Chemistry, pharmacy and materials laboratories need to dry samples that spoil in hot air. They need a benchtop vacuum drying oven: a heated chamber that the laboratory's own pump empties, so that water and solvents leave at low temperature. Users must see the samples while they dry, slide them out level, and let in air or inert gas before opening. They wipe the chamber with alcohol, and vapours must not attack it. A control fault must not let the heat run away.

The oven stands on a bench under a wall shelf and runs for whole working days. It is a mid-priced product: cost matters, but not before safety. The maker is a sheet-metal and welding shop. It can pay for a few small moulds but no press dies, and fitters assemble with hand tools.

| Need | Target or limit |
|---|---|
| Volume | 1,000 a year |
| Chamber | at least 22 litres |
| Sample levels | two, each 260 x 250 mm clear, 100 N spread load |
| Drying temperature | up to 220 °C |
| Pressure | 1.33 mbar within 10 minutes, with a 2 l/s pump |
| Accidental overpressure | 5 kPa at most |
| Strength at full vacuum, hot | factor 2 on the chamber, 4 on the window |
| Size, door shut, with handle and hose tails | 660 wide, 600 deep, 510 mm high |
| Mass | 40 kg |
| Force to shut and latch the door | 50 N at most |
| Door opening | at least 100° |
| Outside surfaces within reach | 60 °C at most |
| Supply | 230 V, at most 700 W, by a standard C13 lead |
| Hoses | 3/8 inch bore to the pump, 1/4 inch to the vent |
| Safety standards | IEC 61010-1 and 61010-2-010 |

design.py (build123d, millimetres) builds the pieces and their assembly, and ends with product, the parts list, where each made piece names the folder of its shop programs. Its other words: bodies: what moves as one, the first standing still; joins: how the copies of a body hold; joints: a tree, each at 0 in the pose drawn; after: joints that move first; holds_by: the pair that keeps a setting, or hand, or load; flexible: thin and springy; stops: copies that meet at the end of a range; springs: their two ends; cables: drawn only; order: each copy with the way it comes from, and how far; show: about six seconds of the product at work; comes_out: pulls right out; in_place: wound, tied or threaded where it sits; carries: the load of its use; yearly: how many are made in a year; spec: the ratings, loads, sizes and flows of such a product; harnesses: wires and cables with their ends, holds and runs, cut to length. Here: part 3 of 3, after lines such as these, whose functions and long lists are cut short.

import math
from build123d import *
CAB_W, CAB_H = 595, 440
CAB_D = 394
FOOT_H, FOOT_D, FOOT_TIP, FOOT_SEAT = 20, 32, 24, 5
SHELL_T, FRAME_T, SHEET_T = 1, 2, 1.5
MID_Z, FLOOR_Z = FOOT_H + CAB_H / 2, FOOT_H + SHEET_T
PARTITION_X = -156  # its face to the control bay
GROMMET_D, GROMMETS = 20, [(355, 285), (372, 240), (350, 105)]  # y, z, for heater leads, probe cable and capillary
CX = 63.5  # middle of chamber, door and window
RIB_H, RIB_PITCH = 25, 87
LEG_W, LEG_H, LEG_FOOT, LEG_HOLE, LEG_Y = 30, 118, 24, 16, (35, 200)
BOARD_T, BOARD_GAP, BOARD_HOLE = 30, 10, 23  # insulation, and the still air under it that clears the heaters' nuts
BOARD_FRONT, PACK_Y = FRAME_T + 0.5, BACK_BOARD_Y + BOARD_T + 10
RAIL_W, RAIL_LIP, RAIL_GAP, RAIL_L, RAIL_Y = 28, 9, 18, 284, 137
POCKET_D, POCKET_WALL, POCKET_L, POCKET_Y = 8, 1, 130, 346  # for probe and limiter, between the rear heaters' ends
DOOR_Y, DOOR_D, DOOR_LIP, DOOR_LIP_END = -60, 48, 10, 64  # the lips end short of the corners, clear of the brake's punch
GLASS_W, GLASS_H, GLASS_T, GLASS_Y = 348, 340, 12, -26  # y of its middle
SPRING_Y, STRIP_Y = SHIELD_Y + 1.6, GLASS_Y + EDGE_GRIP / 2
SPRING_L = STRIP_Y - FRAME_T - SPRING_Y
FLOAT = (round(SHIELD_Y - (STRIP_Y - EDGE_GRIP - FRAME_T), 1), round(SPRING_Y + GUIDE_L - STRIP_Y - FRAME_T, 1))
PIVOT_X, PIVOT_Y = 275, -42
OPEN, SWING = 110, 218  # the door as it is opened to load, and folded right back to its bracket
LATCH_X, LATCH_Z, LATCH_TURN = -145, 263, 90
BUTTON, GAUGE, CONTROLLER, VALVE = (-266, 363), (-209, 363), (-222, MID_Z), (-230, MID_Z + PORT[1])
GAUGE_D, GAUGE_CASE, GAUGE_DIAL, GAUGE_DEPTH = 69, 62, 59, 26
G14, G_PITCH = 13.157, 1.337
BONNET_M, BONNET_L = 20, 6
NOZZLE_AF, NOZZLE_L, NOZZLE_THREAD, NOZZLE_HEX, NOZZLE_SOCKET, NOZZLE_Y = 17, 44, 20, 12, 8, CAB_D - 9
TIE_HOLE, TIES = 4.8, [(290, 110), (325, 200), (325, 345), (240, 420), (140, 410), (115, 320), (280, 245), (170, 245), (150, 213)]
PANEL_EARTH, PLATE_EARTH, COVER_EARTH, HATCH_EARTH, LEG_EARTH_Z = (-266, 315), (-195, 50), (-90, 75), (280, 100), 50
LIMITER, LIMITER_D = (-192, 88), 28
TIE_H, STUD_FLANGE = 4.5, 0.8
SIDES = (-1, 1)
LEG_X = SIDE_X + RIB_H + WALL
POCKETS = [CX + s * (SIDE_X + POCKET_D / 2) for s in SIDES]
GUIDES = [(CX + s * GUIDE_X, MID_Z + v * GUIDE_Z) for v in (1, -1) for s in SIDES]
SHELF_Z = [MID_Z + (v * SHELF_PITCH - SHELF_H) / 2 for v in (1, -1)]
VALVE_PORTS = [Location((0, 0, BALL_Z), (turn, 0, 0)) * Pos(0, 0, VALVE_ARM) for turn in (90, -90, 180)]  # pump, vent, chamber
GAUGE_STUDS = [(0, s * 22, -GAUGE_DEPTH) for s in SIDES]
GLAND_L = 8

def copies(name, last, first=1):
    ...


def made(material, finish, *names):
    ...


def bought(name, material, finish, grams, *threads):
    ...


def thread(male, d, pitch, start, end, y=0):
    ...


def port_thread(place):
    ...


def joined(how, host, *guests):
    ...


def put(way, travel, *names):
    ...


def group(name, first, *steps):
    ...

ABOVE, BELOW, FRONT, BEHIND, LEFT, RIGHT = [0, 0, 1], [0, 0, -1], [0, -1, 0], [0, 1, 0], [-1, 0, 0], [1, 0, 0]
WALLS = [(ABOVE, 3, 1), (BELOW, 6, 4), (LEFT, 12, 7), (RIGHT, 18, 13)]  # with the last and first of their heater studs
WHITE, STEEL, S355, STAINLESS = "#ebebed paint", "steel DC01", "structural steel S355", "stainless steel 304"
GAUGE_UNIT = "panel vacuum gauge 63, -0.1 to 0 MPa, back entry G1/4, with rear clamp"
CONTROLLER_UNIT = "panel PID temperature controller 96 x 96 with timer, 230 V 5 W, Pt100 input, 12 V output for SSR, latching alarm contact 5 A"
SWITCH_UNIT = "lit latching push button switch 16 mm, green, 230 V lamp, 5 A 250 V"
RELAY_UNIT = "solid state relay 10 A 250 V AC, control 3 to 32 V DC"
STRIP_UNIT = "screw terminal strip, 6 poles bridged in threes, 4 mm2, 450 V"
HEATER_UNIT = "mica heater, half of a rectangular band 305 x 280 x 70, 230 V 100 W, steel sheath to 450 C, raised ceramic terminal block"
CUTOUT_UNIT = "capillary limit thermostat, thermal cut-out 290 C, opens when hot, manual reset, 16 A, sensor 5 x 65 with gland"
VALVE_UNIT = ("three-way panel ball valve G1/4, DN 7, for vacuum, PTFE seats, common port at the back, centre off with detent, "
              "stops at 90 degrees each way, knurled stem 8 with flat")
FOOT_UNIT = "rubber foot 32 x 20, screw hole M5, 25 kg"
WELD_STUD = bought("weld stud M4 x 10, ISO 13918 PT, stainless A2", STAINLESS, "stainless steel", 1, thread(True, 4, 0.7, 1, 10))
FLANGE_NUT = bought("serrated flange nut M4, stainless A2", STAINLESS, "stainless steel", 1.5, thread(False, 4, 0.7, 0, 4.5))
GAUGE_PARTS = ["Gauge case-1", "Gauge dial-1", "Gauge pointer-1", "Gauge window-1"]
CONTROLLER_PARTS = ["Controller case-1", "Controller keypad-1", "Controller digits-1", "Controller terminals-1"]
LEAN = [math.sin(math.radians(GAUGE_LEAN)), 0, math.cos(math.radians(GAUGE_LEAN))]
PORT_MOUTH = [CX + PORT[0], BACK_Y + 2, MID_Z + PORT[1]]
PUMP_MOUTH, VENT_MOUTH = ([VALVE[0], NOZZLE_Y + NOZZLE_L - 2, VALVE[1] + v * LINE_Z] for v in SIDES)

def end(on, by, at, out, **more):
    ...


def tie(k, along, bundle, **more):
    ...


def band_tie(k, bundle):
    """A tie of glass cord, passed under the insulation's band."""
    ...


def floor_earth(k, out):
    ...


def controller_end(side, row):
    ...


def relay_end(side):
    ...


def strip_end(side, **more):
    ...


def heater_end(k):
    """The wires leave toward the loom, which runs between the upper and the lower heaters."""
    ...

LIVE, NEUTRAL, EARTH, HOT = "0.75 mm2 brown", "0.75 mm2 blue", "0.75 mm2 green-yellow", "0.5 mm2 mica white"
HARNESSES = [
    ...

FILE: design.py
    {"name": "Heating", "after": "Band-1",
     "ends": {"strip": strip_end(-1, after="Leg screw-1"), **{f"heater {k}": heater_end(k) for k in range(1, 7)}},
     "holds": {"front": band_tie(1, 4.5), "middle": band_tie(2, 6), "rear": band_tie(3, 7.5)},
     "runs": [*[[f"heater {k + half}", length, hold] for half in (0, 3) for k, length, hold in ((1, 65, "front"), (2, 55, "middle"), (3, 80, "rear"))],
              ["front", 75, "middle", 130, "rear"],
              {"via": ["rear", 210, *[[PARTITION_X + x, *GROMMETS[0]] for x in (12, 0, -18)], "strip"], "cover": "ties"}],
     "wires": [[net, f"strip.{pole + (k - 1) % 3}", f"heater {k}.{pin}", HOT, 0.44] for k in range(1, 7) for net, pole, pin in (("L4", 1, 1), ("N", 4, 2))]},
    {"name": "Chamber earth", "after": "Leg screw-1",
     "ends": {"bond": floor_earth(3, FRONT),
              "leg": end("Earth stud-6", "ring M4", (CX - LEG_X - STUD_FLANGE, LEG_Y[1], LEG_EARTH_Z), BEHIND, row=LEFT, after="Band-1"),
              "cover": end("Earth stud-8", "ring M4", (COVER_EARTH[0], CAB_D - STUD_FLANGE, COVER_EARTH[1]), LEFT, row=FRONT)},
     "runs": [["leg", 135, "bond", 170, "cover"]],
     "wires": [["PE", "bond.1", f"{name}.1", "0.75 mm2 silicone green-yellow"] for name in ("leg", "cover")]},
    {"name": "Side earth", "after": "Mains inlet-1",
     "ends": {"bond": floor_earth(4, BEHIND), "cover": end("Earth stud-9", "ring M4", (STUD_FLANGE - CAB_W / 2, *HATCH_EARTH), FRONT, row=RIGHT)},
     "runs": [["bond", 145, "cover"]],
     "wires": [["PE", "bond.1", "cover.1", EARTH]]},
    {"name": "Drive", "after": "Mains inlet-1",
     "ends": {"output": controller_end(1, -3.5), "relay": relay_end(-1)},
     "holds": {"side": tie(9, BEHIND, 3)},
     "runs": [["output", 70, "side", 110, "relay"]],
     "wires": [["SSR+", "output.1", "relay.1", "AWG22 red", 0.02], ["SSR-", "output.2", "relay.2", "AWG22 black", 0.02]]},
    {"name": "Probe", "after": "Mains inlet-1",
     "ends": {"probe": end("Probe-1", "lead", (POCKETS[0], POCKET_Y + GLAND_L, MID_Z), BEHIND), "input": controller_end(1, 2)},
     "holds": {"rear": tie(7, FRONT, 3), "front": tie(8, FRONT, 3)},
     "runs": [["probe", 190, *[[PARTITION_X + x, *GROMMETS[1]] for x in (12, 0, -12)], [PARTITION_X - 22, TIES[1][0], MID_Z], "rear", 115, "front", 90, "input"]],
     "cables": [{"kind": "3x0.14 screened PTFE cable", "d": 3, "from": "probe", "to": "input",
                 "cores": [["RTD A", "1", "1", "white", 0.001], ["RTD B", "2", "2", "red", 0.001], ["RTD b", "3", "3", "red", 0.001]]}]},
]

product = {
    "name": "Benchtop vacuum drying oven",
    "yearly": 1000,
    "pieces": {
        **made(STEEL, WHITE, "Base", "Shell", "Front frame", "Partition", "Rear cover", "Side cover", "Port plate", "Door pan", "Door stiffener"),
        **made("mild steel S235", WHITE, "Hinge post", "Keeper post", "Latch boss"),
        **made(S355, WHITE, "Hinge block", "Bench bracket"),
        **made(S355, "black paint", "Upper hinge", "Lower hinge"),  # these and the bench brackets are of the cold-forming grade S355MC, which bends to one thickness
        **made(S355, "zinc steel", "Latch cam"),
        **made(STEEL, "#2a80d2 paint", "Control panel"),
        **made(STAINLESS, "stainless steel", "Liner", "Rim", "Back wall", "Back bar", "Rib", "Leg", "Rail", "Stub", "Sensor pocket", "Glass carrier", "Clamp strip",
               "Link pipe", "Chamber pipe", "Gauge pipe", "Port pipe", "Pump nozzle", "Vent nozzle"),
        **made("steel C45", "nickel", "Hinge pin", "Spindle"),
        **made("brass C360", "nickel", "Keeper"),
        **made("stainless spring steel 301", "stainless steel", "Spring"),
        **made("aluminium 5052-H32", "aluminium", "Shelf", "Door liner"),
        **made("aluminium 6063-T6", "aluminium", "Heat sink"),
        **made("ceramic fibre board", "white", "Floor insulation", "Roof insulation", "Left insulation", "Right insulation", "Back insulation"),
        **made("GPO-3 laminate", "dark red plastic", "Runner"),
        **made("silicone", "#b5502d rubber", "Door gasket", "Edge pad"),
        **made("silicone", "#8b8d85 rubber", "Window surround"),
        **made("bakelite", "black plastic", "Handle"),
        **made("ABS", "chrome", "Knob"),
        "Sealing pane": bought("toughened glass pane 348 x 340 x 12, edges ground", "glass", "clear", 3550),
        "Outer pane": bought("toughened glass pane 252 x 224 x 4, grey", "glass", "dark grey, clear", 555),
        "Front pane": bought("toughened glass pane 290 x 262 x 4, four 8 mm holes, hard heat-reflecting coating on the back", "glass", "clear", 760),
        "Pane stud": bought("weld stud M4 x 20, ISO 13918 PT, stainless A2", STAINLESS, "stainless steel", 2, thread(True, 4, 0.7, 1, 20)),
        "Pane spacer": bought("round spacer 10 x 6.4 x 8, stainless", STAINLESS, "stainless steel", 2.9),
        "Pane bush": bought("flanged silicone bush 4.4 x 8 x 6, flange 13 x 2", "silicone", "black rubber", 0.4),
        "Pane washer": bought("silicone washer 4.4 x 13 x 2", "silicone", "black rubber", 0.3),
        "Foot": bought(FOOT_UNIT, "rubber", "black rubber", 13),
        "Foot washer": bought(FOOT_UNIT, "zinc steel", "zinc steel", 0.8),
        "Grommet": bought("rubber grommet for a 20 mm hole, 20 x 14, 1 mm panel", "silicone", "black rubber", 2),
        "Tie mount": bought("push-in cable tie mount for a 4.8 hole", "pa6", "white plastic", 0.8),
        "Heater": bought(HEATER_UNIT, "stainless steel", "stainless steel", 380),
        "Heater block": bought(HEATER_UNIT, "steatite ceramic", "white ceramic", 16),
        "Band": {**bought("stainless ball-lock cable tie 8 x 1600", STAINLESS, "stainless steel", 32), "flexible": True},
        "Cut-out": bought(CUTOUT_UNIT, "steatite ceramic", "white ceramic", 55, thread(True, 10, 1, 0, 9)),
        "Cut-out nut": bought("panel nut M10 x 1, 14 across flats", "nickel brass", "nickel", 2.3, thread(False, 10, 1, 0, 3)),
        "Cut-out sensor": bought(CUTOUT_UNIT, "stainless steel", "stainless steel", 28),
        "Probe": bought("temperature probe Pt100, 5 x 120, gland for 8 mm tube, cable, 400 C", "stainless steel", "stainless steel", 36),
        "Gauge case": bought(GAUGE_UNIT, "stainless steel", "chrome", 120, thread(True, G14, G_PITCH, -GAUGE_DEPTH - 8, -GAUGE_DEPTH - 19),
                             *[thread(True, 4, 0.7, z, z - 8, y) for _, y, z in GAUGE_STUDS]),
        "Gauge dial": bought(GAUGE_UNIT, "aluminium", "white paint", 4),
        "Gauge pointer": bought(GAUGE_UNIT, "aluminium", "black paint", 0.3),
        "Gauge window": bought(GAUGE_UNIT, "PC", "clear", 5),
        "Gauge clamp": bought(GAUGE_UNIT, "zinc steel", "zinc steel", 35),
        "Controller case": bought(CONTROLLER_UNIT, "abs", "black plastic", 280),
        "Controller keypad": bought(CONTROLLER_UNIT, "PET", "#2a80d2 plastic", 2),
        "Controller digits": bought(CONTROLLER_UNIT, "acrylic", "white, lit", 0.5),
        "Controller terminals": bought(CONTROLLER_UNIT, "zinc steel", "zinc steel", 11),
        "Controller clamp": bought(CONTROLLER_UNIT, "abs", "grey plastic", 12),
        "Power switch": bought(SWITCH_UNIT, "pa6", "#0d7a45 plastic", 9, thread(True, 16, 1, 0, -14)),
        "Power button": bought(SWITCH_UNIT, "PC", "green, lit", 1),
        "Power switch nut": bought(SWITCH_UNIT, "nickel brass", "nickel", 2.4, thread(False, 16, 1, 0, 3)),
        "Relay": bought(RELAY_UNIT, "plastic, potted, on an aluminium base", "black plastic", 95),
        "Relay terminals": bought(RELAY_UNIT, "brass", "nickel", 8),
        "Terminal strip": bought(STRIP_UNIT, "pa6", "white plastic", 6),
        "Terminal tubes": bought(STRIP_UNIT, "brass", "brass", 9),
        "Mains inlet": bought("IEC appliance inlet C14, with 4 A fuse, snap-in, 1.5 mm panel", "pa6", "black plastic", 17),
        "Valve body": bought(VALVE_UNIT, STAINLESS, "stainless steel", 360, thread(True, BONNET_M, 1.5, 0, BONNET_L), *map(port_thread, VALVE_PORTS)),
        "Valve ball": bought(VALVE_UNIT, STAINLESS, "stainless steel", 20),
        "Valve nut": bought("thin panel nut M20x1.5, hexagon 24, 3 thick, brass", "nickel brass", "nickel", 5, thread(False, BONNET_M, 1.5, 0, 3)),
        "Elbow": bought("compression elbow R1/4 x 10 mm tube", STAINLESS, "stainless steel", 55, thread(True, G14, G_PITCH, 0, -9)),
        **dict.fromkeys(("Valve connector", "Chamber connector"),
                        bought("compression fitting G1/4 x 10 mm tube", STAINLESS, "stainless steel", 40, thread(True, G14, G_PITCH, 0, -10))),
        "Gauge connector": bought("compression fitting G1/4 female x 10 mm tube", STAINLESS, "stainless steel", 48, thread(False, G14, G_PITCH, -10, 0)),
        "Tee": bought("compression tee for 10 mm tube", STAINLESS, "stainless steel", 85),
        "Hinge bush": bought("flanged plain bush 8 x 10 x 7.5, flange 15, plastic", "filled pa6 with solid lubricant", "dark grey plastic", 0.45),
        "Latch bush": bought("flanged plain bush 12 x 14 x 7, flange 20, plastic", "filled pa6 with solid lubricant", "dark grey plastic", 0.6),
        "Wave washer": {**bought("wave spring washer 12 x 18 x 0.3, for 12 mm shaft, 80 N", "spring steel", "bright steel", 0.33), "flexible": True},
        "Latch shim": bought("shim ring DIN 988 12 x 18 x 0.5", "spring steel", "blackened steel", 0.6),
        **dict.fromkeys(("Stub sealing ring", "Valve sealing ring"), bought("flat sealing ring DIN 7603 14 x 18 x 1.5, copper", "copper", "copper", 1.1)),
        "Gauge sealing ring": bought("flat sealing ring EN 837-1 for G1/4, 5.2 x 9.5 x 1.5, copper", "copper", "copper", 0.7),
        "Latch stop pin": bought("hardened dowel pin 4 m6 x 16, steel, ISO 8734", "hardened steel 100Cr6", "steel", 1.6),
        "Leg nut": bought("hexagon weld nut M5, DIN 929, stainless A2", STAINLESS, "stainless steel", 1.7, thread(False, 5, 0.8, 0, 4)),
        "Thrust washer": bought("shim ring DIN 988 8 x 14 x 1", "spring steel", "blackened steel", 0.8),
        "Seat washer": bought("large or penny washer ISO7093 M6, 18 x 1.6, zinc steel", "zinc steel", "zinc steel", 2.8),
        "Guide screw": bought("shoulder screw 8 x 25, M6, ISO 7379, 12.9", "alloy steel 12.9", "blackened steel", 17, thread(True, 6, 1, -2, -11)),
        **dict.fromkeys(("Heater stud", "Panel stud"), WELD_STUD),
        "Earth stud": {**WELD_STUD, "bought": "large-flange weld stud M4 x 10, flange 9, stainless A2"},
        **dict.fromkeys(("Heater nut", "Panel nut", "Earth nut", "Gauge nut", "Strip nut", "Pane nut"), FLANGE_NUT),
        **{name: {"bought": size} for name, size in {
            "Cover screw": "TAPPING 3.5x9.5", "Foot screw": "ISO7380 M5x16", "Leg screw": "ISO7380 M5x25", "Strip screw": "ISO7380 M4x10",
            "Hinge screw": "ISO10642 M5x16", "Valve screw": "ISO4762 M4x10", "Relay screw": "ISO7380 M4x12", "Strip fixing screw": "ISO7380 M3x12",
            "Cam nut": "ISO7040 M6", "Keeper nut": "ISO4035 M8", "Clinch nut": "CLINCH M6", "Stop screw": "ISO7380 M5x25", "Runner screw": "ISO7380 M5x16",
            "Nozzle nut": "ISO4035 M12x1",  # with this fine pitch it is sold as DIN 439
            "Foot nut": "ISO7040 M5", "Relay nut": "CLINCH M4", "Strip fixing nut": "CLINCH M3", "Cam washer": "ISO7089 M6"}.items()},
    },
    "bodies": {
        "cabinet": ["Base-1"],
        "door": ["Door pan-1", *copies("Door stiffener", 2), *copies("Hinge block", 2), *copies("Hinge bush", 2), "Window surround-1", "Outer pane-1",
                 "Front pane-1", *copies("Pane stud", 4), *copies("Pane spacer", 4), *copies("Pane bush", 4), *copies("Pane washer", 4), *copies("Pane nut", 4),
                 *copies("Clinch nut", 4), *copies("Seat washer", 4), *copies("Spring", 4), *copies("Guide screw", 4),
                 "Door liner-1", "Latch boss-1", *copies("Latch bush", 2), "Latch stop pin-1"],
        "glass": ["Sealing pane-1", *copies("Edge pad", 2), *copies("Glass carrier", 2), *copies("Clamp strip", 2),
                  *copies("Strip screw", 6), *copies("Strip nut", 6)],
        "handle": ["Handle-1", "Spindle-1", "Latch shim-1", "Wave washer-1", "Latch cam-1", "Cam washer-1", "Cam nut-1"],
        "ball": ["Valve ball-1", "Knob-1"],
        "upper shelf": ["Shelf-1"],
        "lower shelf": ["Shelf-2"],
        "button": ["Power button-1"],
        "pointer": ["Gauge pointer-1"],
    },
    "joins": [
        # spot welds on laps, TIG elsewhere and round the bench brackets; studs with the stud gun
        *joined("weld", "Base-1", "Shell-1", "Front frame-1", "Partition-1", *copies("Earth stud", 4), *copies("Bench bracket", 2)),
        *joined("weld", "Shell-1", "Front frame-1", "Partition-1"),
        *joined("weld", "Front frame-1", "Hinge post-1", "Keeper post-1", "Partition-1"),
        *joined("weld", "Liner-1", "Rim-1", "Back wall-1", *copies("Rib", 6), *copies("Rail", 4), *copies("Heater stud", 18), *copies("Sensor pocket", 2)),
        *[[f"Leg-{k}", f"Leg nut-{k}", "weld"] for k in (1, 2, 3, 4)],
        *joined("weld", "Back wall-1", "Stub-1", *copies("Back bar", 4)),
        *[[f"Rib-{k}", f"Rib-{k + 3}", "weld"] for k in (1, 2, 3)],  # butt welds, dressed flush
        *joined("weld", "Rib-4", "Leg-1", "Leg-2"),
        *joined("weld", "Rib-6", "Leg-3", "Leg-4"),
        *joined("weld", "Door pan-1", *copies("Door stiffener", 2), *copies("Hinge block", 2), "Latch boss-1", *copies("Pane stud", 4)),
        *joined("weld", "Control panel-1", *copies("Panel stud", 4), "Earth stud-5"),
        ["Pump nozzle-1", "Port pipe-1", "weld"], ["Vent nozzle-1", "Port pipe-2", "weld"],
        *[[host, f"Earth stud-{k}", "weld"] for k, host in enumerate(("Leg-3", "Port plate-1", "Rear cover-1", "Side cover-1"), 6)],
        # the bands draw the boards onto the ribs; the floor board is shut in between the sides, and the back board in the housings
        *[[band, f"{wall} insulation-1", "tie"] for band in copies("Band", 3) for wall in ("Left", "Roof", "Right")],
        # silicone adhesive
        *joined("glue", "Sealing pane-1", *copies("Edge pad", 2)),
        *joined("glue", "Controller case-1", *CONTROLLER_PARTS[1:]),
        ["Controller clamp-1", "Controller case-1", "snap"], ["Gauge window-1", "Gauge case-1", "crimp"],
        # ferrules, swaged on by the fittings' nuts, which can be undone
        *joined("crimp", "Tee-1", "Link pipe-1", "Chamber pipe-1", "Gauge pipe-1"),
        ["Link pipe-1", "Valve connector-1", "crimp"], ["Chamber pipe-1", "Chamber connector-1", "crimp"], ["Gauge pipe-1", "Gauge connector-1", "crimp"],
        *[[f"Port pipe-{k}", f"Elbow-{k}", "crimp"] for k in (1, 2)],
        ["Sensor pocket-1", "Probe-1", "crimp"], ["Sensor pocket-2", "Cut-out sensor-1", "crimp"],
        ["Door gasket-1", "Rim-1", "press"],
        ["Window surround-1", "Door pan-1", "snap"], ["Outer pane-1", "Window surround-1", "snap"], ["Mains inlet-1", "Port plate-1", "snap"],
        *joined("snap", "Partition-1", *copies("Grommet", 3), *copies("Tie mount", len(TIES))),
        *joined("press", "Front pane-1", *copies("Pane bush", 4)),
        # clinch collars, oversize bushes, the dowel pin and all knurls are drawn plain, at their nominal sizes
        *[[f"Clinch nut-{k}", f"Door stiffener-{(k + 1) // 2}", "press"] for k in (1, 2, 3, 4)],
        *[[f"Hinge bush-{k}", f"Hinge block-{k}", "press"] for k in (1, 2)],
        *joined("press", "Partition-1", *copies("Relay nut", 2), *copies("Strip fixing nut", 2)),
        *joined("press", "Latch boss-1", *copies("Latch bush", 2), "Latch stop pin-1"),
        ["Valve ball-1", "Knob-1", "press"],
        ["Handle-1", "Spindle-1", "overmould"],
    ],
    "joints": [
        {"name": "door", "type": "hinge", "on": "cabinet", "moves": "door", "at": [PIVOT_X, PIVOT_Y, MID_Z], "axis": ABOVE, "range": [0, SWING],
         "after": {"latch": LATCH_TURN}, "holds_by": ["Latch cam-1", "Keeper-1"]},  # held only when shut; open, it swings freely
        {"name": "latch", "type": "hinge", "on": "door", "moves": "handle", "at": [LATCH_X, DOOR_Y, LATCH_Z], "axis": FRONT, "range": [0, LATCH_TURN],
         "holds_by": ["Latch shim-1", "Latch bush-2"]},  # pressed together by the wave washer
        {"name": "float", "type": "slide", "on": "door", "moves": "glass", "at": [CX, GLASS_Y, MID_Z], "axis": BEHIND, "range": FLOAT,
         "after": {"latch": LATCH_TURN, "door": OPEN}},  # with the door shut it can still lift off the gasket, to relieve overpressure
        {"name": "valve", "type": "hinge", "on": "cabinet", "moves": "ball", "at": [VALVE[0], FRAME_T, VALVE[1]], "axis": BEHIND, "range": [-90, 90],
         "holds_by": ["Valve body-1", "Valve ball-1"]},  # its own detent and seats hold it: -90 vent, 0 hold, 90 pump
        *[{"name": name, "type": "slide", "on": "cabinet", "moves": name, "at": [CX, RAIL_Y, z], "axis": FRONT, "range": [0, RAIL_L], "comes_out": True,
           "after": {"latch": LATCH_TURN, "door": OPEN}} for name, z in zip(("upper shelf", "lower shelf"), SHELF_Z)],
        {"name": "power", "type": "slide", "on": "cabinet", "moves": "button", "at": [BUTTON[0], 0, BUTTON[1]], "axis": BEHIND, "range": [0, 2.5]},
        {"name": "gauge", "type": "hinge", "on": "cabinet", "moves": "pointer", "at": [GAUGE[0], 0, GAUGE[1]], "axis": FRONT, "range": [0, 270], "holds_by": "load"},
    ],
    "stops": [
        {"joint": "door", "at": SWING, "between": ["Door pan-1", "Upper hinge-1"]},
        *[{"joint": "latch", "at": end, "between": ["Latch cam-1", "Latch stop pin-1"]} for end in (0, LATCH_TURN)],
        {"joint": "float", "at": FLOAT[0], "between": ["Glass carrier-1", "Door liner-1"]},
        {"joint": "float", "at": FLOAT[1], "between": ["Clamp strip-1", "Guide screw-1"]},
        {"joint": "upper shelf", "at": 0, "between": ["Shelf-1", "Back wall-1"]},
        {"joint": "lower shelf", "at": 0, "between": ["Shelf-2", "Back wall-1"]},
    ],
    "springs": [{"copy": f"Spring-{k}", "from": ["door", [x, SPRING_Y, z]], "to": ["glass", [x, SPRING_Y + SPRING_L, z]]} for k, (x, z) in enumerate(GUIDES, 1)],
    "cables": [{"d": 1.5, "finish": "stainless steel", "through": [  # the cut-out's capillary
        ["cabinet", [POCKETS[1], POCKET_Y + GLAND_L, MID_Z], BEHIND], ["cabinet", [POCKETS[1] - 30, POCKET_Y + 25, MID_Z - 15], LEFT],
        ["cabinet", [CX, PACK_Y + 5, MID_Z - 50], LEFT], ["cabinet", [PARTITION_X, *GROMMETS[2]], LEFT],
        ["cabinet", [LIMITER[0] + 8, CAB_D - LIMITER_D, LIMITER[1] + 13], BEHIND]]}],
    "order": [
        {"put": ["Base-1"]},
        put(BELOW, 20, *copies("Bench bracket", 2)),
        group("partition", "Partition-1", put(RIGHT, 10, *copies("Relay nut", 2), *copies("Strip fixing nut", 2))),
        put(ABOVE, 30, "@partition"), put(ABOVE, 30, *copies("Earth stud", 4)),
        put(ABOVE, 460, "Shell-1"),
        group("front", "Front frame-1", put(BEHIND, 20, "Hinge post-1", "Keeper post-1")),
        put(FRONT, 30, "@front"),
        *[put(BELOW, 20, f"Foot-{k}", f"Foot washer-{k}") for k in (1, 2, 3, 4)],
        put(BELOW, 35, *copies("Foot screw", 4)), put(ABOVE, 15, *copies("Foot nut", 4)),
        put(LEFT, 15, *copies("Grommet", 3), *copies("Tie mount", len(TIES)), "Heat sink-1"),
        put(LEFT, 30, "Relay-1", "Relay terminals-1"),
        put(LEFT, 30, "Terminal strip-1", "Terminal tubes-1"),
        put(LEFT, 40, *copies("Relay screw", 2), *copies("Strip fixing screw", 2)),
        put(ABOVE, 20, *copies("Runner", 2)), put(BELOW, 25, *copies("Stop screw", 2), *copies("Runner screw", 2)),
        group("chamber", "Liner-1",
              put(FRONT, 310, *copies("Rail", 4)), put(FRONT, 20, "Rim-1"),
              group("back", "Back wall-1", put(BEHIND, 20, "Stub-1"), put(BEHIND, 20, *copies("Back bar", 4))),
              put(BEHIND, 20, "@back"),
              put(ABOVE, 170, *copies("Rib", 3)), put(BELOW, 170, *copies("Rib", 6, 4)),
              put(LEFT, 40, "Leg-1", "Leg-3", "Sensor pocket-1"), put(RIGHT, 40, "Leg-2", "Leg-4", "Sensor pocket-2"),
              put(ABOVE, 10, *copies("Leg nut", 4)), put(LEFT, 15, "Earth stud-6"),
              *[put(way, 30, *copies("Heater stud", *studs)) for way, *studs in WALLS],
              *[put(ABOVE if k < 4 else BELOW, 170, f"Heater-{k}", f"Heater block-{k}") for k in range(1, 7)],
              *[put(way, 30, *copies("Heater nut", *studs)) for way, *studs in WALLS],
              put(BEHIND, 20, "Stub sealing ring-1"), put(BEHIND, 20, "Chamber connector-1"), put(BEHIND, 80, "Back insulation-1"),
              {"put": ["Floor insulation-1"], "path": [[0, 0, BOARD_GAP - RIB_H - 1], [0, PACK_Y, 0]]},  # between the legs, then up onto the ribs
              put(LEFT, 50, "Left insulation-1"), put(RIGHT, 50, "Right insulation-1"), put(ABOVE, 30, "Roof insulation-1"),
              {"put": copies("Band", 3), "in_place": "tied"}, put(LEFT, 15, "Earth nut-6")),
        put(BEHIND, 430, "@chamber"),
        put(BELOW, 25, *copies("Leg screw", 4)),  # in thread locker, as are the hinge pins and the hinge and guide screws
        group("panel", "Control panel-1",
              put(BEHIND, 20, *copies("Panel stud", 4), "Earth stud-5"),
              {"group": "valve", "steps": [{"put": ["Valve body-1", "Valve ball-1"]}, put(BELOW, 30, "Elbow-1"), put(ABOVE, 30, "Elbow-2"),
                                           put(BEHIND, 20, "Valve sealing ring-1"), put(BEHIND, 20, "Valve connector-1")]},
              put(BEHIND, 30, "@valve"), put(FRONT, 20, "Valve nut-1"), put(FRONT, 20, "Knob-1"),
              put(FRONT, 100, *CONTROLLER_PARTS), put(BEHIND, 90, "Controller clamp-1"),
              put(FRONT, 60, *GAUGE_PARTS), put(BEHIND, 60, "Gauge clamp-1"), put(BEHIND, 20, *copies("Gauge nut", 2), "Gauge sealing ring-1"),
              put(BEHIND, 20, "Gauge connector-1"),
              put(FRONT, 50, "Power switch-1", "Power button-1"), put(BEHIND, 50, "Power switch nut-1"),
              # these pipes' nuts are tightened on the bench
              group("pipes", "Tee-1", put(FRONT, 20, "Link pipe-1"), put(LEAN, 20, "Gauge pipe-1")), put(BEHIND, 30, "@pipes"),
              group("pump line", "Port pipe-1", put(BEHIND, 20, "Pump nozzle-1"), put(BEHIND, 50, "Nozzle nut-1")), put(BEHIND, 170, "@pump line"),
              group("vent line", "Port pipe-2", put(BEHIND, 20, "Vent nozzle-1"), put(BEHIND, 50, "Nozzle nut-2")), put(BEHIND, 170, "@vent line")),
        put(FRONT, 450, "@panel"),
        put(BEHIND, CAB_D, *copies("Panel nut", 4)),
        put(BEHIND, 270, "Chamber pipe-1"),  # two spanners reach the tee through the side opening
        group("port plate", "Port plate-1", put(FRONT, 15, "Earth stud-7"), put(FRONT, 20, "Cut-out-1"), put(BEHIND, 20, "Cut-out nut-1")),
        put(BEHIND, 50, "@port plate"), put(BEHIND, 140, "Probe-1", "Cut-out sensor-1"),
        put(BEHIND, 50, *copies("Cover screw", 4), *copies("Nozzle nut", 4, 3), "Mains inlet-1"),
        put(ABOVE, 15, *copies("Earth nut", 4)), put(BEHIND, 15, "Earth nut-5"),
        {"put": ["Earth nut-7"], "path": [[0, -60, 0], [0, 0, 20], [-130, 0, 0]]},
        put(FRONT, 30, "Door gasket-1", "Upper hinge-1", "Lower hinge-1"),
        put(FRONT, 30, *copies("Hinge screw", 4)),
        group("keeper", "Keeper-1", put(BEHIND, 20, "Keeper nut-1")), put(FRONT, 20, "@keeper"),
        put(FRONT, 320, *copies("Shelf", 2)),
        put(ABOVE, 10, "Thrust washer-1"),
        group("door", "Door pan-1",
              put(BEHIND, 60, *copies("Hinge block", 2), "Latch boss-1"),
              put(FRONT, 30, *copies("Pane stud", 4)),
              *[step for k, v in enumerate(SIDES, 1) for step in (
                  group(f"stiffener {k}", f"Door stiffener-{k}", put(FRONT, 25, *copies("Clinch nut", 2 * k, 2 * k - 1))),
                  {"put": [f"@stiffener {k}"], "path": [[0, 0, v * DOOR_LIP], [0, 60, 0]]})],
              put(ABOVE, 15, "Hinge bush-1"), put(BELOW, 15, "Hinge bush-2"),
              put(FRONT, 20, "Latch bush-1", "Window surround-1"), put(BEHIND, 50, "Latch bush-2", "Latch stop pin-1", "Outer pane-1"),
              put(BEHIND, 60, "Door liner-1"),
              put(FRONT, 30, *copies("Pane spacer", 4)),
              group("window", "Front pane-1", put(BEHIND, 15, *copies("Pane bush", 4))), put(FRONT, 30, "@window"),
              put(FRONT, 15, *copies("Pane washer", 4)),
              put(FRONT, 15, *copies("Pane nut", 4)),
              group("handle", "Spindle-1", put(FRONT, 40, "Handle-1")), put(FRONT, 60, "@handle"),
              *[put(BEHIND, 30, name) for name in ("Latch shim-1", "Wave washer-1", "Latch cam-1", "Cam washer-1", "Cam nut-1")],
              put(BEHIND, 30, *copies("Seat washer", 4)), put(BEHIND, 30, *copies("Spring", 4)),
              group("glass", "Sealing pane-1", put(ABOVE, 20, "Edge pad-1"), put(BELOW, 20, "Edge pad-2"), put(FRONT, 30, *copies("Glass carrier", 2)),
                    put(BEHIND, 20, *copies("Clamp strip", 2)), put(BEHIND, 20, *copies("Strip screw", 6)), put(FRONT, 20, *copies("Strip nut", 6))),
              put(BEHIND, 40, "@glass"), put(BEHIND, 50, *copies("Guide screw", 4))),
        {"put": ["@door"], "path": [[-10.5, 0, 0], [0, -80, 0]]},  # the fitter hangs it straight, with the handle lifted
        put(ABOVE, 20, "Hinge pin-1"), put(BELOW, 18, "Hinge pin-2"),
        # each cover's earth lead goes under its nut while the cover is held off the cabinet
        group("cover", "Rear cover-1", put(FRONT, 15, "Earth stud-8"), put(FRONT, 15, "Earth nut-8")), put(BEHIND, 50, "@cover"),
        put(BEHIND, 20, *copies("Cover screw", 12, 5)),
        group("side", "Side cover-1", put(RIGHT, 15, "Earth stud-9"), put(RIGHT, 15, "Earth nut-9")), put(LEFT, 50, "@side"),
        put(LEFT, 20, *copies("Cover screw", 20, 13)),
    ],
    "harnesses": HARNESSES,
    "show": [
        {"move": {"latch": LATCH_TURN}, "seconds": 0.5},
        {"move": {"door": OPEN, "float": FLOAT[1]}, "seconds": 1},
        {"move": {"upper shelf": 100, "lower shelf": 170}, "seconds": 0.6},
        {"move": {"upper shelf": 0, "lower shelf": 0}, "seconds": 0.6},
        {"move": {"door": 0, "float": 0}, "seconds": 1},
        {"move": {"latch": 0}, "seconds": 0.5},
        {"move": {"valve": 90, "power": 2.5}, "seconds": 0.5},
        {"move": {"gauge": 260}, "light": True, "seconds": 1.5},
    ],
    "carries": [{"on": [name], "newtons": 100} for name in copies("Shelf", 2)],
    "spec": {
        "grams": 40000,
        "size": [CAB_W, None, FOOT_H + CAB_H], "volts": 230, "watts": 600, "range_c": [30, 250], "mbar": 1.33,
        "hot": dict.fromkeys(copies("Heater", 6), 380),  # when the cut-out trips
        "vacuum": ["Liner-1", "Rim-1", "Back wall-1", "Sealing pane-1"],
        "loads": [{"in": "Liner-1", "bar": -1}, {"joint": "latch", "newtons": 50}],
        # the tails' plain leads have these tube sizes; they take a hose, and nothing is welded to them
        "mates": [["Pump nozzle-1", "weld end 9.53", [PUMP_MOUTH[0], NOZZLE_Y + NOZZLE_L, PUMP_MOUTH[2]], BEHIND],
                  ["Vent nozzle-1", "weld end 6.35", [VENT_MOUTH[0], NOZZLE_Y + NOZZLE_L, VENT_MOUTH[2]], BEHIND]],
        "flows": [{"of": "air", "bar": -1, "in": PORT_MOUTH, "out": PUMP_MOUTH, "open": {"valve": 90}, "shut": {"valve": 0}, "bore": 6},
                  {"of": "air", "bar": -1, "in": VENT_MOUTH, "out": PORT_MOUTH, "open": {"valve": -90}, "shut": {"valve": 0}, "bore": 3.5}],
    },
}
